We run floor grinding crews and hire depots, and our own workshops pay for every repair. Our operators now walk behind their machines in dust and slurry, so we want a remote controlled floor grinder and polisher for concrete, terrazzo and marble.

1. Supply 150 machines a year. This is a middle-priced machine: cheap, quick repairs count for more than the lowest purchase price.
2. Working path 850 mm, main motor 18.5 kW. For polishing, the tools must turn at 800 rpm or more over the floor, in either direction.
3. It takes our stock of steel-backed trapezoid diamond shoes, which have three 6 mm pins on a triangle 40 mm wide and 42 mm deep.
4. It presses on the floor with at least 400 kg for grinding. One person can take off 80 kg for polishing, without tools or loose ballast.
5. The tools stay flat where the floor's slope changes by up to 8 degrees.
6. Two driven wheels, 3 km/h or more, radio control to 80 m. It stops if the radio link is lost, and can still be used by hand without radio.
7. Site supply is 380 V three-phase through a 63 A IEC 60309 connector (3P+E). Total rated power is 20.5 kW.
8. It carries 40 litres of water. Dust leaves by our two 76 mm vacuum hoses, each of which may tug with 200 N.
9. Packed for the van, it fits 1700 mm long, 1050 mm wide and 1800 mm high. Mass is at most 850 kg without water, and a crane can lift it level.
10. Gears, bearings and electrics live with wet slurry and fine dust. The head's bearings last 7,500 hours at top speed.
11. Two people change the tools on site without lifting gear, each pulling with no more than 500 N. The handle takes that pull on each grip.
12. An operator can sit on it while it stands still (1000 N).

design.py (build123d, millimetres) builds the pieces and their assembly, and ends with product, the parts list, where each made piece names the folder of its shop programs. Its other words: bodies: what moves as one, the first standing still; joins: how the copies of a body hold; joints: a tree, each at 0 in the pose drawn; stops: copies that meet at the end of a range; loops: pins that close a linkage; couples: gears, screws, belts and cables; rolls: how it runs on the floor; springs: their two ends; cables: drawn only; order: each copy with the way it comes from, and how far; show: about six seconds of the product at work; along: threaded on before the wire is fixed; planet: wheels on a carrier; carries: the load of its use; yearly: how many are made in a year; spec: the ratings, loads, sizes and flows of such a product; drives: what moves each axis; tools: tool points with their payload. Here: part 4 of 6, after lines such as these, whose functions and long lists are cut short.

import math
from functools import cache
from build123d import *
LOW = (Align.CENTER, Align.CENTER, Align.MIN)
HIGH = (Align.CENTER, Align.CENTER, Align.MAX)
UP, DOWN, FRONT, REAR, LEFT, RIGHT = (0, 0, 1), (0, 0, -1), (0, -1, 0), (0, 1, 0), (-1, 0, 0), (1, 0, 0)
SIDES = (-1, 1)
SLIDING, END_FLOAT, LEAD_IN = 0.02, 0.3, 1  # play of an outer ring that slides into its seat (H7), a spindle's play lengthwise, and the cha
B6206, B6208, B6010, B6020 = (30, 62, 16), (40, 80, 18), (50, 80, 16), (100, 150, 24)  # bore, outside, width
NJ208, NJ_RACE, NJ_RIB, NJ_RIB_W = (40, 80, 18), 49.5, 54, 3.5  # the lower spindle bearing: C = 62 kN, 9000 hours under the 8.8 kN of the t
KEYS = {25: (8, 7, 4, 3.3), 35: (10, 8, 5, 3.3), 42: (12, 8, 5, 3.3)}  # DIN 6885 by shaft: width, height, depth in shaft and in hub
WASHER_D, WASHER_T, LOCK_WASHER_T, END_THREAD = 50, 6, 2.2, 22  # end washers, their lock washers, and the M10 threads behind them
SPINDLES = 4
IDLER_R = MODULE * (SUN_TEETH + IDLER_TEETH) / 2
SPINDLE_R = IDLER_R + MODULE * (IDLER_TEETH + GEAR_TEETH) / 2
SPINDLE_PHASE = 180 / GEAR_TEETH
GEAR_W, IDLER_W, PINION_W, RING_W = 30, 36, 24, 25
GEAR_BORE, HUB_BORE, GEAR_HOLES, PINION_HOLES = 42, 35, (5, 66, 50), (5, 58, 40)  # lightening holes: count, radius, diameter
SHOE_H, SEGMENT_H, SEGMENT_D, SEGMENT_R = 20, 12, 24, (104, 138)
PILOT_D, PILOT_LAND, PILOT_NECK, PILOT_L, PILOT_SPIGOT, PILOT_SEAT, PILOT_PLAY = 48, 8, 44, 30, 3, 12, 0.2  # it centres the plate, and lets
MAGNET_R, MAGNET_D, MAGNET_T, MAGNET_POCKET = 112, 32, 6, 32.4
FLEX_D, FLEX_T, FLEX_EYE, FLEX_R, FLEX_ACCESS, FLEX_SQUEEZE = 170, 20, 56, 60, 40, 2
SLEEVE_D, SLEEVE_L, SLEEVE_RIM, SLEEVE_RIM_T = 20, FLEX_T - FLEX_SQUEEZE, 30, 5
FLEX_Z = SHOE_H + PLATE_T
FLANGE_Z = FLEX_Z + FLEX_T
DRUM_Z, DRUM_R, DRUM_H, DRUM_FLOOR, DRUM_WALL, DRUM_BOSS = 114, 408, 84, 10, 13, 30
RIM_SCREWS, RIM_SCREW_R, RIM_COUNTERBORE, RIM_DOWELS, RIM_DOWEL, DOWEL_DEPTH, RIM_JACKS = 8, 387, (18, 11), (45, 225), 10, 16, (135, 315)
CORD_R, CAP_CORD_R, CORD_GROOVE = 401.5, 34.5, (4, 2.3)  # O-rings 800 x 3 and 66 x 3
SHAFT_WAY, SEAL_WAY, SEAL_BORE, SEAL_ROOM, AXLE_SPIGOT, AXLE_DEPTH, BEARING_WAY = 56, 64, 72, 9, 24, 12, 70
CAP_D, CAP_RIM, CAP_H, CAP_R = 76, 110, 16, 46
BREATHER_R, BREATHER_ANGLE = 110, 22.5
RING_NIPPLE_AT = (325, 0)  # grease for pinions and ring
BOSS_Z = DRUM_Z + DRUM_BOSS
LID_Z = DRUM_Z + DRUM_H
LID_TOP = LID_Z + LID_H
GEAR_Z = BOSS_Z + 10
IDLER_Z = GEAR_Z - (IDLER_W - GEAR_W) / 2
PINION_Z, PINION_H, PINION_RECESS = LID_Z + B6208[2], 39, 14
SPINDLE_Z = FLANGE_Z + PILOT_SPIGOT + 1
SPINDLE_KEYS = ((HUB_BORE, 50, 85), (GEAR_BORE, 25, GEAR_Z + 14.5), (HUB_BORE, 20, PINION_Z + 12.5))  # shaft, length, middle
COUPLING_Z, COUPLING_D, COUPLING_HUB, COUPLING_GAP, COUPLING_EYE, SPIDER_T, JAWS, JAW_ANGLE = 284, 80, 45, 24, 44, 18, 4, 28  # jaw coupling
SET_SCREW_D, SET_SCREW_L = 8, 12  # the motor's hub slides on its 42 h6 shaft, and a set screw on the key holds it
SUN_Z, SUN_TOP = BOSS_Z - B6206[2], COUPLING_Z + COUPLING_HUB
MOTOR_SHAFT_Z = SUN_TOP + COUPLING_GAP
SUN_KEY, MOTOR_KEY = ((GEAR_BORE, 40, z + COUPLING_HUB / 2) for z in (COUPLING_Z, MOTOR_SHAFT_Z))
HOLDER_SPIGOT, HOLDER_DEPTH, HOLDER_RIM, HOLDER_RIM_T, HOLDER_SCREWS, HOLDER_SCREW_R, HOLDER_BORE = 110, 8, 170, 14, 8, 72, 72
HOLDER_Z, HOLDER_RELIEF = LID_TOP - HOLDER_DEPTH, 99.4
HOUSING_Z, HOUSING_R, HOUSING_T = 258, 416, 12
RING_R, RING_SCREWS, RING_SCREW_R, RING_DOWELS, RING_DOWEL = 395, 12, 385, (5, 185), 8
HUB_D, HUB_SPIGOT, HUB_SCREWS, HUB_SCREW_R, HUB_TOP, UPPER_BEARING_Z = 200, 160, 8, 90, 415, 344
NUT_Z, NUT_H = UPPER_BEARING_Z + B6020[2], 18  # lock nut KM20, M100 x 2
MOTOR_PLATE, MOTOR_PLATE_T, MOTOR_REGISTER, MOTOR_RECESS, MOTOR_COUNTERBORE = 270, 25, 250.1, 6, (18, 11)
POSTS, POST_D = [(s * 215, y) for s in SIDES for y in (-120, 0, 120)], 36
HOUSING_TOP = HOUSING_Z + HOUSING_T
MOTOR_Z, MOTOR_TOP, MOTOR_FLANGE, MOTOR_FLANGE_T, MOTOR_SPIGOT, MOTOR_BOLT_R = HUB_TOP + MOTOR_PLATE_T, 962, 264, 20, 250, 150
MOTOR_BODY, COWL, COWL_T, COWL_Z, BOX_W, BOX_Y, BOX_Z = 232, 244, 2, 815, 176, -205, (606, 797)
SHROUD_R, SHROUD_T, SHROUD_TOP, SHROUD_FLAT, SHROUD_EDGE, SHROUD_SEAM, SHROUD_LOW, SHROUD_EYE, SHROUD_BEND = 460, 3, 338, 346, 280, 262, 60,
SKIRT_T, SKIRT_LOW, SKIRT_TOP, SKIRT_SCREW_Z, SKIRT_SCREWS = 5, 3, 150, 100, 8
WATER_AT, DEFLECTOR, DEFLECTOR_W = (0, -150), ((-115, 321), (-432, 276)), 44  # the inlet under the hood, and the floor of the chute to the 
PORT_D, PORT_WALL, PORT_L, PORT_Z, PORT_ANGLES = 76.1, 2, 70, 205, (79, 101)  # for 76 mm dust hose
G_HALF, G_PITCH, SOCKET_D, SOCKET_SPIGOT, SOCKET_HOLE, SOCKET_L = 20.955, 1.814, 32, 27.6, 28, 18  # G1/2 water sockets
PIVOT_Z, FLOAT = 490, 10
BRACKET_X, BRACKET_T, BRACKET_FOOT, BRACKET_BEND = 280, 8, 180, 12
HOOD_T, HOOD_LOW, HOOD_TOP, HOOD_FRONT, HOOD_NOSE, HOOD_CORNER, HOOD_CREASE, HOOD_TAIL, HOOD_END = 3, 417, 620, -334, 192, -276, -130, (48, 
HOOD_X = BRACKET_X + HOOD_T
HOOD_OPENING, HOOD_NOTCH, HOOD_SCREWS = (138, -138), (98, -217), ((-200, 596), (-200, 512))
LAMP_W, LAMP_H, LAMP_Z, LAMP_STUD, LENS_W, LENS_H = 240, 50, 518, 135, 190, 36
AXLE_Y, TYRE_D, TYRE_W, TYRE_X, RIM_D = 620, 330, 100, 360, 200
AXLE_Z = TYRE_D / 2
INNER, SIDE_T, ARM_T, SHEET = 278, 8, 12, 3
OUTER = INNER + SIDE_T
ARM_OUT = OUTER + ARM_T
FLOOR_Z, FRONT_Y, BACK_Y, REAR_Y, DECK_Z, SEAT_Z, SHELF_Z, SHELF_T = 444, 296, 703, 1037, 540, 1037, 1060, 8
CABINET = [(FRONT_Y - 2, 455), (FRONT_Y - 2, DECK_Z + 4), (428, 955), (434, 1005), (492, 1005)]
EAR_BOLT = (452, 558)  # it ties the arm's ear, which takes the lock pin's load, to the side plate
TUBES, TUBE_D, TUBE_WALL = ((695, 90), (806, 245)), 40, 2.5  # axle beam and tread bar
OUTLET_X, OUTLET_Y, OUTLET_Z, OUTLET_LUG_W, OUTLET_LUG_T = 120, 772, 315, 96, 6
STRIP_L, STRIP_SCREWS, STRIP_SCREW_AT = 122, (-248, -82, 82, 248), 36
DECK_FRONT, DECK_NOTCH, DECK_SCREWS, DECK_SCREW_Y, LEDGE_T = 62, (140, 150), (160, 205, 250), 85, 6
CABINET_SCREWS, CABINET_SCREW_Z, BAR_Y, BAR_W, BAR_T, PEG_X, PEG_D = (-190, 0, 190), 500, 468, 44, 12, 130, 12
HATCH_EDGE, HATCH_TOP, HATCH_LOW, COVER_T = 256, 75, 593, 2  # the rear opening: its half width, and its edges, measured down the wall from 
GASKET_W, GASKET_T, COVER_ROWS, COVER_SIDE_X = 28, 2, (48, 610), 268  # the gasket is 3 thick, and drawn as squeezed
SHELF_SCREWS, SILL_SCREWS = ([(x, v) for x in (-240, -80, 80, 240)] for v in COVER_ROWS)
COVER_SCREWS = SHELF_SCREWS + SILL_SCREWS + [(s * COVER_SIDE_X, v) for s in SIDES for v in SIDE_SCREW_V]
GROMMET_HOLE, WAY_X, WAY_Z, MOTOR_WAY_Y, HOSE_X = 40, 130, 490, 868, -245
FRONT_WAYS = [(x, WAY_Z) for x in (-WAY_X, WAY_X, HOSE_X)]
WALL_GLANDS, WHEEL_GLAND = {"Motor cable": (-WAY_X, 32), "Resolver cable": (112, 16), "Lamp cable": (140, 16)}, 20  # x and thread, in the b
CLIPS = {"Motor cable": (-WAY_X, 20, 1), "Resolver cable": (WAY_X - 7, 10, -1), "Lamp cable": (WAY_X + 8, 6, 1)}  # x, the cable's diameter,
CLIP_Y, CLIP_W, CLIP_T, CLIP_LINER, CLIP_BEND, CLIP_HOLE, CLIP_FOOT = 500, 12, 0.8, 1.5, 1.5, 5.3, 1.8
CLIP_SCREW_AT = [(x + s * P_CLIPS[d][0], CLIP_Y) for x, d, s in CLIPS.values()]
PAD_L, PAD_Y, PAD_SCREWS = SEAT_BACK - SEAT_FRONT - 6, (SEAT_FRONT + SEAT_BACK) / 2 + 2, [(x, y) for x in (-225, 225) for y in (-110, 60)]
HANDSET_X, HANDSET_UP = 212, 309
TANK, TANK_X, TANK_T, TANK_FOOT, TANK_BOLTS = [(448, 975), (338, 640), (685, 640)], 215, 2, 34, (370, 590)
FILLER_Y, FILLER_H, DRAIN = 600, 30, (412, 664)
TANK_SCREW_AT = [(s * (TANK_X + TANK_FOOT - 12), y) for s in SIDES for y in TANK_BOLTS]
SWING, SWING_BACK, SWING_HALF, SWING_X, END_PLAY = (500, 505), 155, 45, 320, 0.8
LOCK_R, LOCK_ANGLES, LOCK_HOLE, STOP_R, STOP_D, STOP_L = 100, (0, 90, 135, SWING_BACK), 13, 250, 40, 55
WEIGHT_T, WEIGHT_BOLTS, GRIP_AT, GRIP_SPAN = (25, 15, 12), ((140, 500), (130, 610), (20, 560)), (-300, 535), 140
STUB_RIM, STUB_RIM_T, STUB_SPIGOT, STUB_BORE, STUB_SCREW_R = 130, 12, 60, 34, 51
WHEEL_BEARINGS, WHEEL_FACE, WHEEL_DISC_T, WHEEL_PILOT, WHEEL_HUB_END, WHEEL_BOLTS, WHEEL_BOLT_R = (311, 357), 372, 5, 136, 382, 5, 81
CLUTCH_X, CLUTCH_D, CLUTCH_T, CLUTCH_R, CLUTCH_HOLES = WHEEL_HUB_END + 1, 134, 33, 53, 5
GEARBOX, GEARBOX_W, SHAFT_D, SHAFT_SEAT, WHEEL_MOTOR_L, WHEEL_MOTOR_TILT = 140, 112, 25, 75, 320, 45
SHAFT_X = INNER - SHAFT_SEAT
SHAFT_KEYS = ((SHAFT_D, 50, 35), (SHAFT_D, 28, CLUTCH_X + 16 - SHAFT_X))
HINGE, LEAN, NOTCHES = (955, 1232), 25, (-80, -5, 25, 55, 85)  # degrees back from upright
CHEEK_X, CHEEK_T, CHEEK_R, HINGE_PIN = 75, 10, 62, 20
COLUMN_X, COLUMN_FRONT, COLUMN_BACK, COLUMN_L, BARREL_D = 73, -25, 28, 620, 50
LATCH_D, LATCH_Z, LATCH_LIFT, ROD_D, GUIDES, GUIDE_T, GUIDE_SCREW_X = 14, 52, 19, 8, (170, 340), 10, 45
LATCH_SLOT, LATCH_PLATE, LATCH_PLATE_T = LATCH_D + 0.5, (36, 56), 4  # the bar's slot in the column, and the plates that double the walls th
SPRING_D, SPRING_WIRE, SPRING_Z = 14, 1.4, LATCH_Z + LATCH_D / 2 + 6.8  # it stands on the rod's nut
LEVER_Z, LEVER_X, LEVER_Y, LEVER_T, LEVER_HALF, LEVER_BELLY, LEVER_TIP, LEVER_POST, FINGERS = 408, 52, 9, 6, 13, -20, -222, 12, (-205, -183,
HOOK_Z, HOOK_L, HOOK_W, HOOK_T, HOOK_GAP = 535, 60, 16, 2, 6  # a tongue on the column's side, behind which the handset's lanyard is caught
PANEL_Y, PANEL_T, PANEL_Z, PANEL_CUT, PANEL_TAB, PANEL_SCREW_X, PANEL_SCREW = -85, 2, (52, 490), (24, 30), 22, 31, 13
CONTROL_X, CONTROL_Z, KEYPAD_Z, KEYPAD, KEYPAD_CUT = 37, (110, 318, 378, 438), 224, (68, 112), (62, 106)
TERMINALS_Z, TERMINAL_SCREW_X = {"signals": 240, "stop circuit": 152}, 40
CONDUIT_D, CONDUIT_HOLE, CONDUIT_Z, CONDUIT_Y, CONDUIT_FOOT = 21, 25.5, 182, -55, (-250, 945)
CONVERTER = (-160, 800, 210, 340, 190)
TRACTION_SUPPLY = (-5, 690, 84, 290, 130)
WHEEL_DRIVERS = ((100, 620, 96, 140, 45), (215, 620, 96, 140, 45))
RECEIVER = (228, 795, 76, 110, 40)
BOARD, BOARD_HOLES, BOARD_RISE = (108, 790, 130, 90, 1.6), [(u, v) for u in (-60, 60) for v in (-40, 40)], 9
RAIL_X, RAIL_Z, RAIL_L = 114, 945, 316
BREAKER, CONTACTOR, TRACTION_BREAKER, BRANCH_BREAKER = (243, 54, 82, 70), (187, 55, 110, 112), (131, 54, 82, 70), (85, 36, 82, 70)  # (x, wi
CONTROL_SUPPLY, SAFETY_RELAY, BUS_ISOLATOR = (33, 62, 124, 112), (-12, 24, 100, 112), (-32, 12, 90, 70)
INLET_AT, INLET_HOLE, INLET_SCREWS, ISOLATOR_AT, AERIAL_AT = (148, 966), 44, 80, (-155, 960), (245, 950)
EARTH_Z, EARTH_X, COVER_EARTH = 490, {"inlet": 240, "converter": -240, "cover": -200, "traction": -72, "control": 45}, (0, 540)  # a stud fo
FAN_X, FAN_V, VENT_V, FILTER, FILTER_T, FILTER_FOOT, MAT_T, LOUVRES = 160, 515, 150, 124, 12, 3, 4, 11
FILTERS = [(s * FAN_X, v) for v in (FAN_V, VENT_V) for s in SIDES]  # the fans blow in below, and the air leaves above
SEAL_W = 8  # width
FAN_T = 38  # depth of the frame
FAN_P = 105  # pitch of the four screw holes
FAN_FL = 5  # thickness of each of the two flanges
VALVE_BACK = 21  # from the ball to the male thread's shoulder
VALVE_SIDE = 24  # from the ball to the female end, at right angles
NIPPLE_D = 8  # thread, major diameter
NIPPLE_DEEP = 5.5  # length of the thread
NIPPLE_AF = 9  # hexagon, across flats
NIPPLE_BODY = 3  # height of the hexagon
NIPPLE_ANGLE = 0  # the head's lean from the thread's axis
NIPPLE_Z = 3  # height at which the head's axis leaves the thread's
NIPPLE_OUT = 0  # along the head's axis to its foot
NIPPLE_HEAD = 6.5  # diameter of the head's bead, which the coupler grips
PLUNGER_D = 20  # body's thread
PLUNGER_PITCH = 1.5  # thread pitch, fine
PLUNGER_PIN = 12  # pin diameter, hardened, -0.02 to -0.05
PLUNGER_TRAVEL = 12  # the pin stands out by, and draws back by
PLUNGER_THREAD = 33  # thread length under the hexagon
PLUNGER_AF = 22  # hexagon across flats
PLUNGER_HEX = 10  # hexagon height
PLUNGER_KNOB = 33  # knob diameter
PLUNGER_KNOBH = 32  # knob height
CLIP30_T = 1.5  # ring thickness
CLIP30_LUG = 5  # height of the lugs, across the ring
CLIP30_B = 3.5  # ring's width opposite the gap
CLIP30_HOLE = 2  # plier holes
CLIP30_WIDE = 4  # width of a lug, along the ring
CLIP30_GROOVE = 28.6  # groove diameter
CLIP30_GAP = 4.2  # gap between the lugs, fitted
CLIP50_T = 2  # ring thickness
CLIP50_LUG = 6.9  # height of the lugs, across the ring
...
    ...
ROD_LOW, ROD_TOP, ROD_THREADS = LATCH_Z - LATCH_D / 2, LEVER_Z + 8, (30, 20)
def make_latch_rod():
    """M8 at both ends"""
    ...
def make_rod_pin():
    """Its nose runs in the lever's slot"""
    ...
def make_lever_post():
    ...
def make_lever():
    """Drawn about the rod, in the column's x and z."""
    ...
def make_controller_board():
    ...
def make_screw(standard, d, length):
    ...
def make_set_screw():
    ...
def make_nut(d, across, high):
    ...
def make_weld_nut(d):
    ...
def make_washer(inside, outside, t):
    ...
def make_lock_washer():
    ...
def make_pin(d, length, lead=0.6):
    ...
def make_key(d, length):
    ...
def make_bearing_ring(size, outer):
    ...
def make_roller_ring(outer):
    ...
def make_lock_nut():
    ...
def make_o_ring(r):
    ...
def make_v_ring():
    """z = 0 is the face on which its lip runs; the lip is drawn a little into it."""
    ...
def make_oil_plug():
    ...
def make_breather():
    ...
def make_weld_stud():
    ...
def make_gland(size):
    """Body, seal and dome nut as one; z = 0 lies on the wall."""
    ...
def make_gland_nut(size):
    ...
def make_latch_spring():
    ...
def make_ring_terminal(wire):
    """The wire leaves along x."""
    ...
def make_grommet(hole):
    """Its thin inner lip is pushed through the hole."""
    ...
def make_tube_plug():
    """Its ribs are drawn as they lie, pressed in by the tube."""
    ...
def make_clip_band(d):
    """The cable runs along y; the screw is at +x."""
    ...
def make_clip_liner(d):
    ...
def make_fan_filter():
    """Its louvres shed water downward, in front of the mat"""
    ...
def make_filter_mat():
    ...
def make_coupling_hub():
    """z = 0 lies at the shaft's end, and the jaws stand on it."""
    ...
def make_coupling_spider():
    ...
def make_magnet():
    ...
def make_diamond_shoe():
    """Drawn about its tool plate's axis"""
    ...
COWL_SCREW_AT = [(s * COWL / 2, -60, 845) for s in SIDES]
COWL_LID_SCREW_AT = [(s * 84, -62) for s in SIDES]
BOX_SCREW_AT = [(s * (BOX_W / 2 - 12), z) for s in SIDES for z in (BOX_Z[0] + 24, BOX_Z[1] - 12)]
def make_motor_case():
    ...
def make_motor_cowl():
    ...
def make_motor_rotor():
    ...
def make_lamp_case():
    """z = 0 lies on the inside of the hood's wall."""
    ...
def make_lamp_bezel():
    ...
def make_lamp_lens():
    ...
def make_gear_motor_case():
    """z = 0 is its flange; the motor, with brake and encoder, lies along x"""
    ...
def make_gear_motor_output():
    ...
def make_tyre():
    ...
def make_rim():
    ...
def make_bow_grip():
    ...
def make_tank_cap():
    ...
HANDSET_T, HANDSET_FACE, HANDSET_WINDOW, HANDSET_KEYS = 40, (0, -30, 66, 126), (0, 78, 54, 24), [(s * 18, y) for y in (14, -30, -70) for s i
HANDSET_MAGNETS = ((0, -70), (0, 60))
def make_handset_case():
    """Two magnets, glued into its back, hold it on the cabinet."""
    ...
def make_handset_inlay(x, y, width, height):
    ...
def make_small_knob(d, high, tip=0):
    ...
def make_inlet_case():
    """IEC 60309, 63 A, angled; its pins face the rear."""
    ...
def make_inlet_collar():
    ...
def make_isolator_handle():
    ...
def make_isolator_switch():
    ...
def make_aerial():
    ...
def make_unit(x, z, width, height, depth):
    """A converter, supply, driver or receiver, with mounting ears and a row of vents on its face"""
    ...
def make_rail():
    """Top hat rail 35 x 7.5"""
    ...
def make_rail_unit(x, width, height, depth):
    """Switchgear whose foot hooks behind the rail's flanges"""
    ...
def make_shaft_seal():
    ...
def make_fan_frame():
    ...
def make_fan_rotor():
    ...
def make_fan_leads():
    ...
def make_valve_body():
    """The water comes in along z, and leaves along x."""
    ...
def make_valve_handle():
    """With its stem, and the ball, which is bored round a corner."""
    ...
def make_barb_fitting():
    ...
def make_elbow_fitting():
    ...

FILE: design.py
def make_grease_nipple():
    lean = math.radians(NIPPLE_ANGLE)
    along = (math.sin(lean), 0, math.cos(lean))
    with BuildPart() as nipple:
        Cylinder(NIPPLE_D / 2, NIPPLE_DEEP, align=HIGH)
        chamfer(nipple.edges().group_by(Axis.Z)[0], 0.6)
        with BuildSketch():
            RegularPolygon(NIPPLE_AF / 2, 6, major_radius=False, rotation=30)  # a flat faces +x
        extrude(amount=NIPPLE_BODY)
        with BuildSketch(Plane(origin=(0, 0, NIPPLE_Z), x_dir=(along[2], 0, -along[0]), z_dir=(0, -1, 0))):  # half the head
            f = NIPPLE_OUT
            Polygon((0, 0), (3, 0), (3, f), (2.45, f + 1.4), (2.45, f + 2.8), (NIPPLE_HEAD / 2, f + 3.8), (NIPPLE_HEAD / 2, f + 4.9), (1.6, f + 7.5), (0, f + 7.5), align=None)
        revolve(axis=Axis((0, 0, NIPPLE_Z), along))
        with Locations(Plane(origin=(0, 0, NIPPLE_Z), x_dir=(along[2], 0, -along[0]), z_dir=along).offset(NIPPLE_OUT + 7.5)):
            Cylinder(1, 1, mode=Mode.SUBTRACT)
            with Locations((0, 0, -0.9)):
                Sphere(0.9)  # the ball that closes it
        with Locations((0, 0, -NIPPLE_DEEP)):
            Cylinder(1.25, NIPPLE_DEEP + NIPPLE_Z, align=LOW, mode=Mode.SUBTRACT)
    return nipple.part


def make_plunger_body():
    with BuildPart() as body:
        Cylinder(PLUNGER_D / 2, PLUNGER_THREAD, align=HIGH)
        chamfer(body.edges().group_by(Axis.Z)[0], 0.6 * PLUNGER_PITCH)
        with BuildSketch():
            RegularPolygon(PLUNGER_AF / 2, 6, major_radius=False)
        extrude(amount=PLUNGER_HEX)
        Cylinder(PLUNGER_PIN / 2 + 0.03, 4 * PLUNGER_THREAD, mode=Mode.SUBTRACT)
    return body.part


def make_plunger_pin():
    low, r = PLUNGER_HEX + 0.3, PLUNGER_KNOB / 2  # the knob's underside
    with BuildPart() as plunger:
        with Locations((0, 0, -PLUNGER_THREAD - PLUNGER_TRAVEL)):
            Cylinder(PLUNGER_PIN / 2, PLUNGER_THREAD + PLUNGER_TRAVEL + low + 1, align=LOW)
        chamfer(plunger.edges().group_by(Axis.Z)[0], 0.08 * PLUNGER_PIN)
        with BuildSketch(Plane.XZ):
            with BuildLine():
                neck = Spline((0.62 * r, low), (0.94 * r, low + 0.55 * PLUNGER_KNOBH), tangents=((-0.1, 1), (1, 0.9)))
                rim = ThreePointArc(neck @ 1, (r, low + 0.65 * PLUNGER_KNOBH), (0.93 * r, low + 0.76 * PLUNGER_KNOBH))
                crown = Spline(rim @ 1, (0, low + PLUNGER_KNOBH), tangents=((-0.6, 0.5), (-1, 0)))
                Polyline(crown @ 1, (0, low), neck @ 0)
            make_face()
        revolve(axis=Axis.Z)
    return plunger.part


def make_clip30_ring():
    inner = CLIP30_GROOVE / 2  # it sits on the groove's floor
    across = CLIP30_GAP / 2 + CLIP30_WIDE / 2  # from the middle to a plier hole
    with BuildPart() as ring:
        with BuildSketch() as flat:
            with Locations((0, 0.2 * CLIP30_B)):
                Circle(inner + 0.8 * CLIP30_B)  # off centre: the ring thins towards its lugs
            with Locations((-across, -0.6 * inner), (across, -0.6 * inner)):
                Rectangle(CLIP30_WIDE, inner + CLIP30_LUG, align=(Align.CENTER, Align.MAX))
            Circle(inner + CLIP30_LUG, mode=Mode.INTERSECT)
            Circle(inner, mode=Mode.SUBTRACT)
            Rectangle(CLIP30_GAP, inner + 2 * CLIP30_LUG, align=(Align.CENTER, Align.MAX), mode=Mode.SUBTRACT)
            fillet(flat.vertices(), 0.15 * CLIP30_B)
            down = math.sqrt((inner + CLIP30_LUG - CLIP30_HOLE) ** 2 - across**2)
            with Locations((-across, -down), (across, -down)):
                Circle(CLIP30_HOLE / 2, mode=Mode.SUBTRACT)  # for the pliers
        extrude(amount=CLIP30_T)
    return ring.part


def make_clip50_ring():
    inner = CLIP50_GROOVE / 2  # it sits on the groove's floor
    across = CLIP50_GAP / 2 + CLIP50_WIDE / 2  # from the middle to a plier hole
    with BuildPart() as ring:
        with BuildSketch() as flat:
            with Locations((0, 0.2 * CLIP50_B)):
                Circle(inner + 0.8 * CLIP50_B)  # off centre: the ring thins towards its lugs
            with Locations((-across, -0.6 * inner), (across, -0.6 * inner)):
                Rectangle(CLIP50_WIDE, inner + CLIP50_LUG, align=(Align.CENTER, Align.MAX))
            Circle(inner + CLIP50_LUG, mode=Mode.INTERSECT)
            Circle(inner, mode=Mode.SUBTRACT)
            Rectangle(CLIP50_GAP, inner + 2 * CLIP50_LUG, align=(Align.CENTER, Align.MAX), mode=Mode.SUBTRACT)
            fillet(flat.vertices(), 0.15 * CLIP50_B)
            down = math.sqrt((inner + CLIP50_LUG - CLIP50_HOLE) ** 2 - across**2)
            with Locations((-across, -down), (across, -down)):
                Circle(CLIP50_HOLE / 2, mode=Mode.SUBTRACT)  # for the pliers
        extrude(amount=CLIP50_T)
    return ring.part


def make_hole_plug():
    ball = (BLANK_HEAD**2 / 4 + BLANK_CROWN**2) / (2 * BLANK_CROWN)
    shank, barb = BLANK_HOLE / 2 - 0.05, BLANK_HOLE / 2 + 0.2 + BLANK_HOLE * 0.01
    with BuildPart() as plug:
        Cylinder(BLANK_HEAD / 2, BLANK_TALL, align=LOW)
        with Locations((0, 0, BLANK_TALL - ball)):
            Sphere(ball, mode=Mode.INTERSECT)  # the head's crown
        with BuildSketch(Plane.XZ):  # the long ramp wedges behind thin and thick panels
            Polygon((shank - BLANK_WALL, 0), (shank - BLANK_WALL, -BLANK_DEEP), (shank - 0.5, -BLANK_DEEP), (barb, -BLANK_PANEL_MAX - 0.6), (shank, -BLANK_PANEL_MIN / 2), (shank, 0), align=None)
        revolve(axis=Axis.Z)
        with Locations((0, 0, -BLANK_PANEL_MIN)), PolarLocations(BLANK_HOLE / 2, BLANK_FINGERS):
            Box(BLANK_HOLE / 2, 0.8 + BLANK_HOLE * 0.06, BLANK_DEEP, align=HIGH, mode=Mode.SUBTRACT)  # slots between the fingers
    return plug.part


def make_block_housing():
    with BuildPart() as housing:
        Box(BLOCK_L - 2, BLOCK_HOLE + 2.4, 2.5, align=LOW)  # the web that joins the poles
        with GridLocations(BLOCK_PITCH, 1, BLOCK_POLES, 1):
            Box(BLOCK_PITCH - 1, BLOCK_W, BLOCK_TOP, align=LOW)
            with Locations((0, -BLOCK_SY), (0, BLOCK_SY)):
                Cylinder(BLOCK_HEAD / 2 + 1.05, BLOCK_H, align=LOW)
        with GridLocations(BLOCK_PITCH, 1, BLOCK_POLES - 1, 1):
            Cylinder(BLOCK_HOLE / 2, 3 * BLOCK_H, mode=Mode.SUBTRACT)  # for the fixing screws
        with GridLocations(BLOCK_PITCH, 1, BLOCK_POLES, 1):
            with Locations(Location((0, 0, BLOCK_MID), (90, 0, 0))):
                Cylinder(BLOCK_TUBE / 2 + 0.03, BLOCK_W + 1, mode=Mode.SUBTRACT)
            with Locations((0, -BLOCK_SY, BLOCK_MID), (0, BLOCK_SY, BLOCK_MID)):
                Cylinder(BLOCK_SCREW / 2 + 0.5, BLOCK_H, align=LOW, mode=Mode.SUBTRACT)
                with Locations((0, 0, BLOCK_TUBE / 2)):
                    Cylinder(BLOCK_HEAD / 2 + 0.25, BLOCK_H, align=LOW, mode=Mode.SUBTRACT)  # room for the head to come down
    return housing.part


def make_block_tubes():
    with BuildPart() as tubes:
        with GridLocations(BLOCK_PITCH, 1, BLOCK_POLES, 1):
            with Locations(Location((0, 0, BLOCK_MID), (90, 0, 0))):
                Cylinder(BLOCK_TUBE / 2, BLOCK_W - 4)
                Cylinder(BLOCK_BORE / 2, BLOCK_W, mode=Mode.SUBTRACT)
            with Locations((0, -BLOCK_SY, BLOCK_MID), (0, BLOCK_SY, BLOCK_MID)):
                Cylinder(BLOCK_SCREW / 2 + 0.03, BLOCK_H, align=LOW, mode=Mode.SUBTRACT)
    return tubes.part


def make_block_screws():
    tip = BLOCK_MID + BLOCK_BORE / 2
    with BuildPart() as screws:
        with GridLocations(BLOCK_PITCH, 2 * BLOCK_SY, BLOCK_POLES, 2):
            with Locations((0, 0, BLOCK_H - 1.5)):
                Cylinder(BLOCK_SCREW / 2, BLOCK_H - 1.5 - tip, align=HIGH)
                Cylinder(BLOCK_HEAD / 2, 0.7 * BLOCK_SCREW, align=HIGH)
                Box(BLOCK_HEAD + 1, 0.8, 1.8, mode=Mode.SUBTRACT)
    return screws.part


# Places


def outward(s, x, y, z, x_way=UP):
    """A place on side s whose z looks away from the machine's middle."""
    return facing((s * x, y, z), (s, 0, 0), x_way)


def upright(s, x, t):
    """A flat plate on side s, from x to x + t."""
    return Plane.YZ.offset(x if s > 0 else -x - t).location


def placed(piece, places):
    return [place * piece for place in places]


def level(z, points, way=UP):
    return [facing((x, y, z), way, RIGHT) for x, y in points]


def on_spindles(z, *inner):
    return [spindle * Pos(0, 0, z) * place for spindle in SPINDLE_AT for place in inner or [Location()]]


def thirds(r, start=0, flip=False):
    return [Rot(0, 0, start + 120 * k) * Pos(r, 0) * Rot(180 * flip, 0, 0) for k in range(3)]


def on_wheels(x, *inner):
    return [outward(s, x, AXLE_Y, AXLE_Z) * place for s in SIDES for place in inner or [Location()]]


def both_sides(x, *points):
    return [outward(s, x, y, z) for s in SIDES for y, z in points]


def on_floor(clip, make):
    x, d, side = CLIPS[clip]
    return facing((x, CLIP_Y, FLOOR_Z), UP, (side, 0, 0)) * make(d)


def behind(places, depth):
    """The places of the nuts for these screws."""
    return [place * Pos(0, 0, -depth) * FLIP for place in places]


def on_panel(column, row, depth=0):
    return COLUMN * facing((column * CONTROL_X, PANEL_Y + depth, CONTROL_Z[row]), FRONT, RIGHT)


def in_column(x, y, z):
    return tuple((COLUMN * Pos(x, y, z)).position)


def column_way(x, y, z):
    return tuple(Vector(x, y, z).rotate(Axis.X, -LEAN))


FLIP = Rot(180, 0, 0)
SPINDLE_AT = [Rot(0, 0, 360 * k / SPINDLES) * Pos(SPINDLE_R, 0) * Rot(0, 0, SPINDLE_PHASE) for k in range(SPINDLES)]
IDLER_AT = [Rot(0, 0, 360 * k / SPINDLES) * Pos(IDLER_R, 0) for k in range(SPINDLES)]
LID = facing((0, 0, LID_TOP), DOWN, REAR)
IDLER_BEARING_AT = [place * Pos(0, 0, z) for z in (IDLER_Z, IDLER_Z + IDLER_W - B6206[2]) for place in IDLER_AT] + [Pos(0, 0, SUN_Z)]
WHEEL_BEARING_AT = on_wheels(WHEEL_BEARINGS[0]) + on_wheels(WHEEL_BEARINGS[1]) + [Pos(0, 0, HOLDER_Z)]
CARRIER_BEARING_AT = [Pos(0, 0, HOUSING_Z), Pos(0, 0, UPPER_BEARING_Z)]
PINION_FLOOR = PINION_Z + PINION_H - PINION_RECESS
SWING_END, WEIGHT_X = SWING_X + ARM_T + END_PLAY, [SWING_X + ARM_T + sum(WEIGHT_T[:k]) for k in range(4)]
WASHER_AT = on_spindles(PINION_FLOOR) + on_wheels(CLUTCH_X + CLUTCH_T) + both_sides(SWING_END, SWING) + on_wheels(INNER - GEARBOX_W - 1, FLIP)
SLEEVE_AT = on_spindles(FLEX_Z + SLEEVE_L, *thirds(FLEX_R)) + on_spindles(FLANGE_Z - SLEEVE_L, *thirds(FLEX_R, 60, True)) + both_sides(BRACKET_X + 2 + SLEEVE_L, FLOAT_PIN)
PLUNGER_AT = on_wheels(CLUTCH_X + CLUTCH_T, Pos(CLUTCH_R, 0)) + both_sides(SWING_X + ARM_T, polar(LOCK_R, 180, SWING))
LAMP = facing((0, HOOD_FRONT + HOOD_T, LAMP_Z), FRONT, RIGHT)
FACE_UP = (Vector(0, *CABINET[2]) - Vector(0, *CABINET[1])).normalized()
HANDSET = facing(Vector(HANDSET_X, *CABINET[1]) + FACE_UP * HANDSET_UP, (0, -FACE_UP.Z, FACE_UP.Y), RIGHT)
COLUMN = Pos(0, *HINGE) * Rot(-LEAN, 0, 0)
KEYPAD_AT = COLUMN * facing((0, PANEL_Y, KEYPAD_Z), FRONT, RIGHT)
TERMINALS_AT = [COLUMN * facing((0, COLUMN_FRONT, z), FRONT, RIGHT) for z in TERMINALS_Z.values()]
BUTTON_AT = [on_panel(-1, 0), on_panel(1, 0), on_panel(1, 1)]
POT_AT = [on_panel(s, 2, PANEL_T) for s in SIDES]
CONDUIT_TOP = COLUMN * facing((-COLUMN_X, CONDUIT_Y, CONDUIT_Z), LEFT, REAR)
VALVE = facing((-TANK_X - TANK_T - SOCKET_L - VALVE_BACK, *DRAIN), LEFT, DOWN)  # its handle stands outside the left side plate
BARB = VALVE * facing((VALVE_SIDE, 0, 0), RIGHT)
ELBOW = facing((*WATER_AT, SHROUD_TOP + SOCKET_L), UP, LEFT)
COVER_OUT = GASKET_T + COVER_T
FILTER_AT = [on_hatch(x, v, COVER_OUT) for x, v in FILTERS]
FAN_AT = [place * Pos(0, 0, -COVER_T - FAN_T) for place in FILTER_AT[:2]]
FAN_SCREW_AT = [place * Pos(u * FAN_P / 2, v * FAN_P / 2, FILTER_FOOT) for place in FILTER_AT for u in SIDES for v in SIDES]
GLAND_AT = {size: [facing((x, BACK_Y - SHEET, WAY_Z), FRONT, RIGHT) for x, thread in WALL_GLANDS.values() if thread == size] for size in (32, 16)} | {WHEEL_GLAND: level(FLOOR_Z, MOTOR_WAYS)}
SKIRT_SCREW_AT = [radial(SHROUD_R + SKIRT_T, a, SKIRT_SCREW_Z) for a in SKIRT_ANGLES]
WHEEL_MOTOR_WAY = (0, *polar(1, WHEEL_MOTOR_TILT))
CABINET_SCREW_AT = [facing((x, FRONT_Y - 2, CABINET_SCREW_Z), FRONT) for x in CABINET_SCREWS]
STRIP_SCREW_PLACES = [SLOPE * Pos(x, -STRIP_SCREW_AT, 2) for x in STRIP_SCREWS]
PANEL_SCREW_PLACES = [COLUMN * facing((x, COLUMN_FRONT - PANEL_T, z), FRONT) for x, z in PANEL_SCREW_AT]
EARTH_AT = [on_back(x, EARTH_Z) for x in EARTH_X.values()] + [on_hatch(*COVER_EARTH, GASKET_T) * Rot(0, 180, 0)]
EARTH_WIRES, TERMINAL_UP = (10, 10, 6, 6, 6, 6), STUD_FLANGE_T + SERRATED_T
TERMINAL_AT = [place * Pos(0, 0, TERMINAL_UP) * Rot(0, 0, 90) for place in EARTH_AT]
LID_SCREW_Z = LID_TOP - RIM_COUNTERBORE[1]
POST_BOLT_Z = SHROUD_TOP + BRACKET_T
COWL_BOLT_AT = [facing(p, (p[0], 0, 0)) for p in COWL_SCREW_AT]
HOOK = COLUMN * facing((COLUMN_X, 0, HOOK_Z), RIGHT, DOWN)

if __name__ == "__main__":
    assembly = Compound(children=[
        *placed(make_side_plate(), [upright(s, INNER, SIDE_T) for s in SIDES]),  # Side plate
        make_floor(),  # Floor-1
        *placed(make_weld_nut(6), behind(level(FLOOR_Z + 2, TANK_SCREW_AT) + CABINET_SCREW_AT + [on_hatch(x, v, 2) for x, v in SILL_SCREWS], 2 + SHEET)),  # Floor nut
        *placed(make_weld_nut(5), behind(level(FLOOR_Z, CLIP_SCREW_AT), SHEET)),  # Clip nut
        make_bulkhead(),  # Bulkhead-1
        *placed(make_weld_nut(5), behind([on_back(*p) for p in UNIT_SCREW_AT + RAIL_SCREW_AT], SHEET)),  # Bulkhead nut
        *placed(make_weld_nut(6), behind(STRIP_SCREW_PLACES, 2 + SHEET)),  # Top cover nut
        make_shelf(),  # Shelf-1
        *placed(make_cover_rail(), [HATCH * Pos(0, 0, -LEDGE_T), HATCH * Rot(0, 180, 0)]),  # Cover rail
        *placed(make_cross_tube(), [facing((-OUTER, y, z), RIGHT) for y, z in TUBES]),  # Cross tube
        *placed(make_chassis_arm(), [upright(s, OUTER, ARM_T) for s in SIDES]),  # Chassis arm
        *placed(make_deck_ledge(), [Pos(0, 0, DECK_Z - SHEET) * Rot(0, 180, 0), Pos(0, 0, DECK_Z - SHEET - LEDGE_T)]),  # Deck ledge
        *placed(make_cheek(), [Pos(0, *HINGE) * upright(s, CHEEK_X, CHEEK_T) for s in SIDES]),  # Cheek
        *placed(make_swing_pin(), both_sides(ARM_OUT, SWING)),  # Swing pin
        *placed(make_swing_stop(), both_sides(OUTER, FRONT_STOP) + both_sides(INNER, REAR_STOP)),  # Swing stop
        *placed(make_outlet_lug(), [facing((s * OUTLET_X, OUTLET_Y + (PORT_L - OUTLET_LUG_T) / 2, OUTLET_Z), REAR, LEFT) for s in SIDES]),  # Outlet lug
        *placed(make_dust_port(), [facing((s * OUTLET_X, OUTLET_Y, OUTLET_Z), REAR) for s in SIDES]),  # Dust outlet
        *placed(make_bush(), both_sides(OUTER, (0, PIVOT_Z)) + both_sides(SWING_X, SWING)),  # Bush
        *placed(make_washer(17, 30, 3), both_sides(ARM_OUT, EAR_BOLT)),  # Ear washer
        *placed(make_screw("ISO4762", 16, 45), both_sides(ARM_OUT + 3, EAR_BOLT)),  # Ear bolt
        *placed(make_nut(16, 24, 14.8), behind(both_sides(OUTER, EAR_BOLT), SIDE_T)),  # Ear nut
        *placed(make_grommet(GROMMET_HOLE), [facing((x, FRONT_Y, z), FRONT) for x, z in FRONT_WAYS]),  # Grommet
        *placed(make_gland(32), GLAND_AT[32]),  # Motor cable gland
        *placed(make_gland_nut(32), behind(GLAND_AT[32], SHEET)),  # Motor cable gland nut
        *placed(make_gland(16), GLAND_AT[16]),  # Small gland
        *placed(make_gland_nut(16), behind(GLAND_AT[16], SHEET)),  # Small gland nut
        *placed(make_gland(WHEEL_GLAND), GLAND_AT[WHEEL_GLAND]),  # Wheel cable gland
        *placed(make_gland_nut(WHEEL_GLAND), behind(GLAND_AT[WHEEL_GLAND], SHEET)),  # Wheel cable gland nut
        *placed(make_tube_plug(), both_sides(OUTER, *TUBES)),  # Tube plug
        on_floor("Motor cable", make_clip_band),  # Motor cable clip-1
        on_floor("Motor cable", make_clip_liner),  # Motor cable clip liner-1
        on_floor("Resolver cable", make_clip_band),  # Resolver cable clip-1
        on_floor("Resolver cable", make_clip_liner),  # Resolver cable clip liner-1
        on_floor("Lamp cable", make_clip_band),  # Lamp cable clip-1
        on_floor("Lamp cable", make_clip_liner),  # Lamp cable clip liner-1
        *placed(make_screw("ISO4762", 5, 10), level(FLOOR_Z + CLIP_FOOT, CLIP_SCREW_AT)),  # Clip screw

        *placed(make_stub_axle(), on_wheels(OUTER)),  # Stub axle
        *placed(make_screw("ISO4762", 10, 35), on_wheels(OUTER + STUB_RIM_T, *[Pos(p) for p in STUB_SCREW_AT])),  # Stub screw
        *placed(make_gear_motor_case(), [outward(s, INNER, AXLE_Y, AXLE_Z, WHEEL_MOTOR_WAY) for s in SIDES]),  # Wheel motor case
        *placed(make_gear_motor_output(), on_wheels(INNER)),  # Wheel motor output
        *placed(make_bearing_ring(B6010, False), WHEEL_BEARING_AT),  # Bearing 6010 inner ring
        *placed(make_bearing_ring(B6010, True), WHEEL_BEARING_AT),  # Bearing 6010 outer ring
        *placed(make_clip50_ring(), on_wheels(WHEEL_BEARINGS[1] + B6010[2])),  # Stub circlip
        *placed(make_wheel_hub(), on_wheels(WHEEL_BEARINGS[0])),  # Wheel hub
        *placed(make_rim(), on_wheels(TYRE_X)),  # Rim
        *placed(make_tyre(), on_wheels(TYRE_X)),  # Tyre
        *placed(make_screw("ISO4762", 10, 20), on_wheels(WHEEL_FACE + WHEEL_DISC_T, *[Pos(p) for p in ring_of(WHEEL_BOLT_R, WHEEL_BOLTS, 180 / WHEEL_BOLTS)])),  # Wheel screw
        *placed(make_drive_shaft(), on_wheels(SHAFT_X)),  # Drive shaft
        *placed(make_key(*SHAFT_KEYS[0][:2]), on_wheels(SHAFT_X, key_seat(*SHAFT_KEYS[0][::2]).location)),  # Gearbox key
        *placed(make_key(*SHAFT_KEYS[1][:2]), on_wheels(SHAFT_X, key_seat(*SHAFT_KEYS[1][::2]).location)),  # Clutch key
        *placed(make_clutch_disc(), on_wheels(CLUTCH_X)),  # Clutch disc
        *placed(make_plunger_body(), PLUNGER_AT),  # Plunger body
        *placed(make_plunger_pin(), PLUNGER_AT),  # Plunger pin
        *placed(make_end_washer(), WASHER_AT),  # End washer
        *placed(make_lock_washer(), [place * Pos(0, 0, WASHER_T) for place in WASHER_AT]),  # Lock washer
        *placed(make_screw("ISO4017", 10, 25), [place * Pos(0, 0, WASHER_T + LOCK_WASHER_T) for place in WASHER_AT[:-2]]),  # End bolt
        *placed(make_screw("ISO4017", 10, 60), [place * Pos(0, 0, WASHER_T + LOCK_WASHER_T) for place in WASHER_AT[-2:]]),  # Shaft bolt

        Pos(0, 0, DRUM_Z) * make_carrier_drum(),  # Carrier drum-1
        LID * make_carrier_lid(),  # Carrier lid-1
        Pos(0, 0, LID_Z - CORD_GROOVE[1] + 1.5) * make_o_ring(CORD_R),  # Lid seal-1
        *placed(make_washer(10.2, 14, 1), level(LID_SCREW_Z, RIM_SCREW_AT + RIM_JACK_AT)),  # Sealing ring
        *placed(make_screw("ISO4762", 10, 35), level(LID_SCREW_Z + 1, RIM_SCREW_AT)),  # Lid screw
        *placed(make_screw("ISO4762", 10, 12), level(LID_SCREW_Z + 1, RIM_JACK_AT)),  # Jacking plug
        LID * Pos(polar(BREATHER_R, BREATHER_ANGLE)) * FLIP * make_breather(),  # Breather-1
        *placed(make_pin(RIM_DOWEL, 30, 1), level(LID_Z - 15, RIM_DOWEL_AT)),  # Lid dowel
        Pos(0, 0, DRUM_Z) * make_centre_cap(),  # Centre cap-1
        Pos(0, 0, DRUM_Z + CORD_GROOVE[1] - 1.5) * make_o_ring(CAP_CORD_R),  # Cap seal-1
        *placed(make_screw("ISO4762", 6, 16), level(DRUM_Z - 5, ring_of(CAP_R, 3), DOWN)),  # Cap screw
        *placed(make_washer(OIL_PLUG_D + 0.2, 20, OIL_RING_T), level(DRUM_Z, OIL_PLUG_AT, DOWN)),  # Oil plug ring
        *placed(make_oil_plug(), level(DRUM_Z - OIL_RING_T, OIL_PLUG_AT, DOWN)),  # Oil plug
        Pos(0, 0, HOLDER_Z) * make_holder(),  # Holder-1
        *placed(make_screw("ISO4762", 10, 35), level(LID_TOP + HOLDER_RIM_T, ring_of(HOLDER_SCREW_R, HOLDER_SCREWS, 180 / HOLDER_SCREWS))),  # Holder screw
        *placed(make_bearing_ring(B6020, False), CARRIER_BEARING_AT),  # Bearing 6020 inner ring
        *placed(make_bearing_ring(B6020, True), CARRIER_BEARING_AT),  # Bearing 6020 outer ring
        Pos(0, 0, HOUSING_Z + B6020[2]) * make_bearing_spacer(),  # Bearing spacer-1
        Pos(0, 0, NUT_Z) * make_lock_nut(),  # Holder nut-1
        Pos(0, 0, SUN_Z) * make_sun_shaft(),  # Sun shaft-1
        key_seat(*SUN_KEY[::2]).location * make_key(*SUN_KEY[:2]),  # Sun key-1
        *placed(make_coupling_hub(), [Pos(0, 0, SUN_TOP), Pos(0, 0, MOTOR_SHAFT_Z) * FLIP]),  # Motor coupling
        key_seat(*MOTOR_KEY[::2]).location * Pos(0, 0, KEYS[GEAR_BORE][1] + SET_SCREW_L) * make_set_screw(),  # Coupling screw-1
        Pos(0, 0, SUN_TOP + COUPLING_GAP / 2) * make_coupling_spider(),  # Coupling spider-1
        *placed(make_idler(), [place * Pos(0, 0, IDLER_Z) for place in IDLER_AT]),  # Idler
        *placed(make_idler_axle(), [place * Pos(0, 0, BOSS_Z) for place in IDLER_AT]),  # Idler axle
        *placed(make_clip30_ring(), [place * Pos(0, 0, IDLER_Z + IDLER_W) for place in IDLER_AT]),  # Idler circlip
        *placed(make_bearing_ring(B6206, False), IDLER_BEARING_AT),  # Bearing 6206 inner ring
        *placed(make_bearing_ring(B6206, True), IDLER_BEARING_AT),  # Bearing 6206 outer ring
        *placed(make_spindle(), on_spindles(SPINDLE_Z)),  # Spindle
        *placed(make_key(*SPINDLE_KEYS[0][:2]), on_spindles(0, key_seat(*SPINDLE_KEYS[0][::2]).location)),  # Flange key
        *placed(make_key(*SPINDLE_KEYS[1][:2]), on_spindles(0, key_seat(*SPINDLE_KEYS[1][::2]).location)),  # Gear key
        *placed(make_key(*SPINDLE_KEYS[2][:2]), on_spindles(0, key_seat(*SPINDLE_KEYS[2][::2]).location)),  # Pinion key
        *placed(make_spindle_gear(), on_spindles(GEAR_Z)),  # Spindle gear
        *placed(make_gear_spacer(), on_spindles(GEAR_Z + GEAR_W)),  # Gear spacer
        *placed(make_pinion(), on_spindles(PINION_Z)),  # Pinion
        *placed(make_bearing_ring(B6208, False), on_spindles(LID_Z)),  # Bearing 6208 inner ring
        *placed(make_bearing_ring(B6208, True), on_spindles(LID_Z)),  # Bearing 6208 outer ring

        *placed(make_roller_ring(False), on_spindles(BOSS_Z - NJ208[2])),  # Bearing NJ208 inner ring
        *placed(make_roller_ring(True), on_spindles(BOSS_Z - NJ208[2] - END_FLOAT)),  # Bearing NJ208 outer ring
        *placed(make_shaft_seal(), on_spindles(DRUM_Z + SEAL_ROOM - SEAL_W)),  # Spindle seal
        *placed(make_spindle_flange(), on_spindles(FLANGE_Z)),  # Spindle flange
        *placed(make_tool_pilot(), on_spindles(FLANGE_Z, FLIP)),  # Tool pilot
        *placed(make_screw("ISO4762", 10, 35), on_spindles(FLANGE_Z - PILOT_SEAT, FLIP)),  # Pilot screw
        *placed(make_flexible_disc(), on_spindles(FLEX_Z)),  # Flexible disc
        *placed(make_sleeve(), SLEEVE_AT),  # Sleeve
        *placed(make_screw("ISO4017", 10, 35), [place * Pos(0, 0, SLEEVE_RIM_T) for place in SLEEVE_AT[:-2]]),  # Sleeve bolt
        *placed(make_tool_plate(), on_spindles(SHOE_H)),  # Tool plate
        *placed(make_pilot_bush(), on_spindles(SHOE_H)),  # Pilot bush
        *placed(make_magnet(), on_spindles(SHOE_H, *thirds(MAGNET_R))),  # Magnet
        *placed(make_screw("ISO10642", 5, 12), on_spindles(SHOE_H + 0.2, *thirds(MAGNET_R, 0, True))),  # Magnet screw
        *placed(make_diamond_shoe(), on_spindles(0, *thirds(0))),  # Diamond shoe

        Pos(0, 0, HOUSING_Z) * make_housing_plate(),  # Housing plate-1
        *placed(make_ring_guard(), [Pos(0, 0, HOUSING_Z) * Rot(0, 0, a) for a in (0, 180)]),  # Ring guard
        *placed(make_seal_band(), [Pos(0, 0, HOUSING_Z) * Rot(0, 0, a) for a in (90, 270)]),  # Seal band
        Pos(0, 0, LID_TOP) * make_v_ring(),  # Ring gear seal-1
        Pos(*RING_NIPPLE_AT, HOUSING_TOP) * make_grease_nipple(),  # Grease nipple-1
        Pos(0, 0, HOUSING_Z - RING_W) * make_ring_gear(),  # Ring gear-1
        *placed(make_screw("ISO4762", 8, 30), level(HOUSING_TOP, ring_of(RING_SCREW_R, RING_SCREWS))),  # Ring screw
        *placed(make_pin(RING_DOWEL, 24, 0.8), level(HOUSING_Z - 12, RING_DOWEL_AT)),  # Ring dowel
        Pos(0, 0, HOUSING_Z) * make_hub(),  # Motor hub-1
        *placed(make_screw("ISO4762", 10, 30), level(HOUSING_Z, ring_of(HUB_SCREW_R, HUB_SCREWS), DOWN)),  # Hub screw
        Pos(0, 0, HUB_TOP) * make_motor_plate(),  # Motor plate-1
        *placed(make_screw("ISO4762", 10, 25), level(MOTOR_Z - MOTOR_RECESS - MOTOR_COUNTERBORE[1], ring_of(HUB_SCREW_R, HUB_SCREWS))),  # Motor plate screw
        make_motor_case(),  # Main motor case-1
        make_motor_cowl(),  # Main motor cowl-1
        make_motor_rotor(),  # Main motor rotor-1
        key_seat(*MOTOR_KEY[::2]).location * make_key(*MOTOR_KEY[:2]),  # Motor key-1
        *placed(make_screw("ISO4762", 16, 45), level(MOTOR_Z + MOTOR_FLANGE_T, ring_of(MOTOR_BOLT_R, 4, 45))),  # Motor screw
        *placed(make_washer(8.4, 16, 1.6), COWL_BOLT_AT),  # Cowl washer
        *placed(make_screw("ISO4017", 8, 12), [place * Pos(0, 0, 1.6) for place in COWL_BOLT_AT]),  # Cowl bolt
        *placed(make_screw("ISO7380", 5, 10), level(MOTOR_TOP, COWL_LID_SCREW_AT)),  # Cowl lid screw
        *placed(make_screw("ISO7380", 5, 10), [facing((x, BOX_Y, z), FRONT) for x, z in BOX_SCREW_AT]),  # Terminal box screw
        *placed(make_post(), level(HOUSING_TOP, POSTS)),  # Post
        make_shroud_top(),  # Shroud top-1
        Rot(0, 0, 180) * make_front_band(),  # Front band-1
        make_rear_band(),  # Rear band-1
        make_water_deflector(),  # Water deflector-1
        *placed(make_weld_nut(6), behind(SKIRT_SCREW_AT, SKIRT_T + SHROUD_T + 0.08)),  # Skirt nut
        Pos(*RING_NIPPLE_AT, SHROUD_TOP) * make_hole_plug(),  # Hole plug-1
        *placed(make_dust_port(), [radial(SHROUD_R - 6, a, PORT_Z) for a in PORT_ANGLES]),  # Dust port
        Pos(*WATER_AT, SHROUD_TOP) * make_water_socket(),  # Water inlet-1
        ELBOW * make_elbow_fitting(),  # Hose elbow-1
        *placed(make_skirt(), [Rot(0, 0, a) for a in (0, 180)]),  # Skirt
        *placed(make_washer(6.4, 18, 1.6), SKIRT_SCREW_AT),  # Skirt washer
        *placed(make_screw("ISO7380", 6, 16), [place * Pos(0, 0, 1.6) for place in SKIRT_SCREW_AT]),  # Skirt screw
        make_left_bracket(),  # Left bracket-1
        make_right_bracket(),  # Right bracket-1
        *placed(make_washer(13, 24, 2.5), level(POST_BOLT_Z, POSTS)),  # Post washer
        *placed(make_screw("ISO4017", 12, 90), level(POST_BOLT_Z + 2.5, POSTS)),  # Post bolt
        *placed(make_pivot_pin(), both_sides(BRACKET_X, (0, PIVOT_Z))),  # Pivot pin
        *placed(make_screw("ISO4017", 12, 55), both_sides(ARM_OUT + END_PLAY + 6, (0, PIVOT_Z))),  # Pivot bolt
        *placed(make_washer(13, 35, 5), both_sides(BRACKET_X - BRACKET_T - 5, (0, PIVOT_Z))),  # Pivot washer
        *placed(make_nut(12, 18, 14.4), [place * FLIP for place in both_sides(BRACKET_X - BRACKET_T - 5, (0, PIVOT_Z))]),  # Pivot nut
        *placed(make_washer(10.5, 20, 2), both_sides(BRACKET_X, FLOAT_PIN)),  # Stop washer
        *placed(make_screw("ISO4017", 10, 45), [place * Pos(0, 0, SLEEVE_RIM_T) for place in SLEEVE_AT[-2:]]),  # Stop bolt
        *placed(make_nut(10, 16, 11.4), behind(SLEEVE_AT[-2:], FLEX_T + BRACKET_T)),  # Stop nut
        make_hood_wall(),  # Hood wall-1
        make_hood_top(),  # Hood top-1
        *placed(make_washer(10.5, 20, 2), both_sides(HOOD_X, *HOOD_SCREWS)),  # Hood washer
        *placed(make_lock_washer(), both_sides(HOOD_X + 2, *HOOD_SCREWS)),  # Hood lock washer
        *placed(make_screw("ISO4017", 10, 16), both_sides(HOOD_X + 2 + LOCK_WASHER_T, *HOOD_SCREWS)),  # Hood bolt
        LAMP * make_lamp_case(),  # Lamp case-1
        LAMP * make_lamp_bezel(),  # Lamp bezel-1
        LAMP * make_lamp_lens(),  # Lamp lens-1
        *placed(make_pin(6, 16), [LAMP * Pos(s * LAMP_STUD, 0, HOOD_T) * FLIP for s in SIDES]),  # Lamp stud
        *placed(make_nut(6, 10, 7), [LAMP * Pos(s * LAMP_STUD, 0, -3) * FLIP for s in SIDES]),  # Lamp nut

        *placed(make_swing_arm(), [upright(s, SWING_X, ARM_T) for s in SIDES]),  # Swing arm
        *placed(make_inner_weight(), [upright(s, WEIGHT_X[0], WEIGHT_T[0]) for s in SIDES]),  # Inner weight
        *placed(make_middle_weight(), [upright(s, WEIGHT_X[1], WEIGHT_T[1]) for s in SIDES]),  # Middle weight
        *placed(make_outer_weight(), [upright(s, WEIGHT_X[2], WEIGHT_T[2]) for s in SIDES]),  # Outer weight
        *placed(make_washer(10.5, 20, 2), both_sides(SWING_X - 2, *WEIGHT_BOLTS)),  # Weight washer
        *placed(make_screw("ISO4017", 10, 65), [place * FLIP for place in both_sides(SWING_X - 2, *WEIGHT_BOLTS)]),  # Weight bolt
        *placed(make_bow_grip(), [outward(s, WEIGHT_X[3], *GRIP_AT, REAR) for s in SIDES]),  # Weight grip
        *placed(make_screw("ISO4762", 8, 25), [place * FLIP for place in both_sides(WEIGHT_X[2], *GRIP_SCREW_AT)]),  # Grip screw

        make_tank_shell(),  # Tank shell-1
        make_tank_top(),  # Tank top-1
        make_left_tank_end(),  # Left tank end-1
        make_right_tank_end(),  # Right tank end-1
        Pos(0, FILLER_Y, TANK[0][1] + TANK_T) * make_filler_neck(),  # Filler neck-1
        Pos(0, FILLER_Y, TANK[0][1] + TANK_T + FILLER_H) * make_tank_cap(),  # Tank cap-1
        facing((-TANK_X - TANK_T, *DRAIN), LEFT) * make_water_socket(),  # Tank outlet-1
        VALVE * make_valve_body(),  # Water valve body-1
        VALVE * make_valve_handle(),  # Water valve handle-1
        BARB * make_barb_fitting(),  # Hose barb-1
        *placed(make_screw("ISO4762", 6, 12), level(FLOOR_Z + TANK_T, TANK_SCREW_AT)),  # Tank screw
        Pos(0, BAR_Y, BAR_TOP) * make_seat_bar(),  # Seat bar-1
        *placed(make_screw("ISO7380", 6, 20), both_sides(OUTER, *BAR_SCREW_AT)),  # Seat bar screw
        make_cabinet_front(),  # Cabinet front-1
        *placed(make_screw("ISO7380", 6, 12), CABINET_SCREW_AT + level(BAR_TOP + 2, [(x, BAR_Y) for x in CABINET_SCREWS])),  # Cabinet screw
        Pos(0, 0, DECK_Z - SHEET) * make_rear_deck(),  # Rear deck-1
        *placed(make_screw("ISO7380", 6, 10), level(DECK_Z, [(s * x, DECK_SCREW_Y) for s in SIDES for x in DECK_SCREWS])),  # Deck screw
        SLOPE * make_gloss_strip(),  # Top cover-1
        *placed(make_screw("ISO7380", 6, 12), STRIP_SCREW_PLACES),  # Top cover screw
        make_seat_tray(),  # Seat tray-1
        *placed(make_seat_peg(), level(SEAT_Z, [(s * PEG_X, BAR_Y) for s in SIDES])),  # Seat peg
        Pos(0, PAD_Y, SEAT_Z + SHEET) * make_seat_board(),  # Seat board-1
        Pos(0, PAD_Y, SEAT_Z + SHEET) * make_seat_foam(),  # Seat foam-1
        Pos(0, PAD_Y, SEAT_Z + SHEET) * make_seat_cover(),  # Seat cover-1
        *placed(make_screw("TAPPING", 3.9, 13), level(SEAT_Z, [(x, PAD_Y + y) for x, y in PAD_SCREWS], DOWN)),  # Seat screw
        HANDSET * make_handset_case(),  # Handset case-1
        *placed(make_pin(MAGNET_D, MAGNET_T), [HANDSET * Pos(p) for p in HANDSET_MAGNETS]),  # Handset magnet
        HANDSET * make_handset_inlay(*HANDSET_FACE),  # Handset face-1
        HANDSET * make_handset_inlay(*HANDSET_WINDOW),  # Handset display-1
        *placed(make_small_knob(22, 14), [HANDSET * Pos(x, y, HANDSET_T - 2) for x, y in HANDSET_KEYS[2:4]]),  # Handset knob
        *placed(make_small_knob(15, 5, 18), [HANDSET * Pos(x, y, HANDSET_T - 2) for x, y in HANDSET_KEYS[:2] + HANDSET_KEYS[4:]]),  # Handset switch
        HANDSET * facing((16, 106, HANDSET_T / 2), REAR) * make_small_knob(32, 16),  # Handset stop-1

        on_back(*CONVERTER[:2]) * make_unit(*CONVERTER),  # Converter-1
        on_back(*TRACTION_SUPPLY[:2]) * make_unit(*TRACTION_SUPPLY),  # Traction supply-1
        *placed(make_unit(*WHEEL_DRIVERS[0]), [on_back(*unit[:2]) for unit in WHEEL_DRIVERS]),  # Wheel driver
        on_back(*RECEIVER[:2]) * make_unit(*RECEIVER),  # Radio receiver-1
        *placed(make_screw("ISO4762", 5, 10), [on_back(*p) * Pos(0, 0, 2) for p in UNIT_SCREW_AT]),  # Unit screw
        on_back(RAIL_X, RAIL_Z) * make_rail(),  # Mounting rail-1
        *placed(make_screw("ISO4762", 5, 10), [on_back(*p) * Pos(0, 0, 1) for p in RAIL_SCREW_AT]),  # Rail screw
        on_back(BREAKER[0], RAIL_Z) * make_rail_unit(*BREAKER),  # Main breaker-1
        on_back(CONTACTOR[0], RAIL_Z) * make_rail_unit(*CONTACTOR),  # Contactor-1
        on_back(TRACTION_BREAKER[0], RAIL_Z) * make_rail_unit(*TRACTION_BREAKER),  # Traction breaker-1
        on_back(BRANCH_BREAKER[0], RAIL_Z) * make_rail_unit(*BRANCH_BREAKER),  # Branch breaker-1
        on_back(CONTROL_SUPPLY[0], RAIL_Z) * make_rail_unit(*CONTROL_SUPPLY),  # Control supply-1
        on_back(SAFETY_RELAY[0], RAIL_Z) * make_rail_unit(*SAFETY_RELAY),  # Safety relay-1
        on_back(BUS_ISOLATOR[0], RAIL_Z) * make_rail_unit(*BUS_ISOLATOR),  # Bus isolator-1
        *placed(make_washer(3, 4.2, BOARD_RISE + SHEET), [on_back(*p) * Pos(0, 0, -SHEET) for p in STANDOFF_AT]),  # Standoff
        on_back(*BOARD[:2]) * Pos(0, 0, BOARD_RISE) * make_controller_board(),  # Controller board-1
        *placed(make_screw("ISO7045", 3, 6), [on_back(*p) * Pos(0, 0, BOARD_RISE + BOARD[4]) for p in STANDOFF_AT]),  # Board screw
        *placed(make_weld_stud(), EARTH_AT),  # Earth stud
        *placed(make_washer(6.4, 11, SERRATED_T), [place * Pos(0, 0, STUD_FLANGE_T) for place in EARTH_AT]),  # Earth washer
        *placed(make_ring_terminal(10), TERMINAL_AT[:2]),  # Earth terminal
        *placed(make_ring_terminal(6), TERMINAL_AT[2:]),  # Small earth terminal
        *placed(make_nut(6, 10, 7), [place * Pos(0, 0, TERMINAL_UP + TERMINALS[wire][1]) for place, wire in zip(EARTH_AT, EARTH_WIRES)]),  # Earth nut
        Pos(*INLET_AT, SHELF_Z) * make_inlet_case(),  # Mains inlet case-1
        Pos(*INLET_AT, SHELF_Z) * make_inlet_collar(),  # Mains inlet collar-1
        *placed(make_screw("ISO4762", 5, 12), level(SHELF_Z + 5, [(INLET_AT[0] + u * INLET_SCREWS / 2, INLET_AT[1] + v * INLET_SCREWS / 2) for u in SIDES for v in SIDES])),  # Inlet screw
        Pos(*ISOLATOR_AT, SHELF_Z) * make_isolator_handle(),  # Isolator handle-1
        Pos(*ISOLATOR_AT, SHELF_Z) * make_isolator_switch(),  # Isolator switch-1
        Pos(*AERIAL_AT, SHELF_Z) * make_aerial(),  # Aerial-1
        HATCH * make_cover_gasket(),  # Cover gasket-1
        on_hatch(0, 0, GASKET_T) * make_rear_cover(),  # Rear cover-1
        *placed(make_screw("ISO7380", 6, 16), [on_hatch(x, v, COVER_OUT) for x, v in COVER_SCREWS]),  # Rear cover screw
        *placed(make_fan_frame(), FAN_AT),  # Cabinet fan frame
        *placed(make_fan_rotor(), FAN_AT),  # Cabinet fan rotor
        *placed(make_fan_leads(), FAN_AT),  # Cabinet fan leads
        *placed(make_fan_filter(), FILTER_AT),  # Fan filter
        *placed(make_filter_mat(), FILTER_AT),  # Filter mat
        *placed(make_screw("ISO4762", 4, 16), FAN_SCREW_AT),  # Fan screw
        *placed(make_nut(4, 7, 5), behind(FAN_SCREW_AT[:8], FILTER_FOOT + COVER_T + FAN_FL) + behind(FAN_SCREW_AT[8:], FILTER_FOOT + COVER_T)),  # Fan nut

        COLUMN * make_column(),  # Column-1
        COLUMN * facing((0, 0, 0), RIGHT) * make_barrel(),  # Hinge barrel-1
        facing((0, *HINGE), RIGHT) * make_hinge_pin(),  # Hinge pin-1
        *placed(make_washer(8.4, 24, 2), both_sides(CHEEK_X + CHEEK_T, HINGE)),  # Hinge washer
        *placed(make_screw("ISO7380", 8, 16), both_sides(CHEEK_X + CHEEK_T + 2, HINGE)),  # Hinge screw
        *placed(make_rod_guide(), [COLUMN * Pos(0, 0, z) for z in GUIDES]),  # Rod guide
        *placed(make_latch_plate(), [COLUMN * Pos(0, 0, LATCH_Z + LATCH_LIFT / 2) * upright(s, COLUMN_X - SHEET - LATCH_PLATE_T, LATCH_PLATE_T) for s in SIDES]),  # Latch plate
        COLUMN * facing((0, 0, LATCH_Z), RIGHT, UP) * make_latch_bar(),  # Latch bar-1
        COLUMN * Pos(0, 0, ROD_LOW) * make_latch_rod(),  # Latch rod-1
        COLUMN * Pos(0, 0, LATCH_Z + LATCH_D / 2) * make_nut(8, 13, 6.8),  # Latch nut-1
        COLUMN * Pos(0, 0, SPRING_Z) * make_latch_spring(),  # Latch spring-1
        COLUMN * facing((0, 0, LEVER_Z), REAR, UP) * make_rod_pin(),  # Rod pin-1
        COLUMN * facing((LEVER_X, 0, LEVER_Z), REAR) * make_lever_post(),  # Lever post-1
        COLUMN * facing((0, LEVER_Y + LEVER_T, LEVER_Z), FRONT, RIGHT) * make_lever(),  # Lever-1
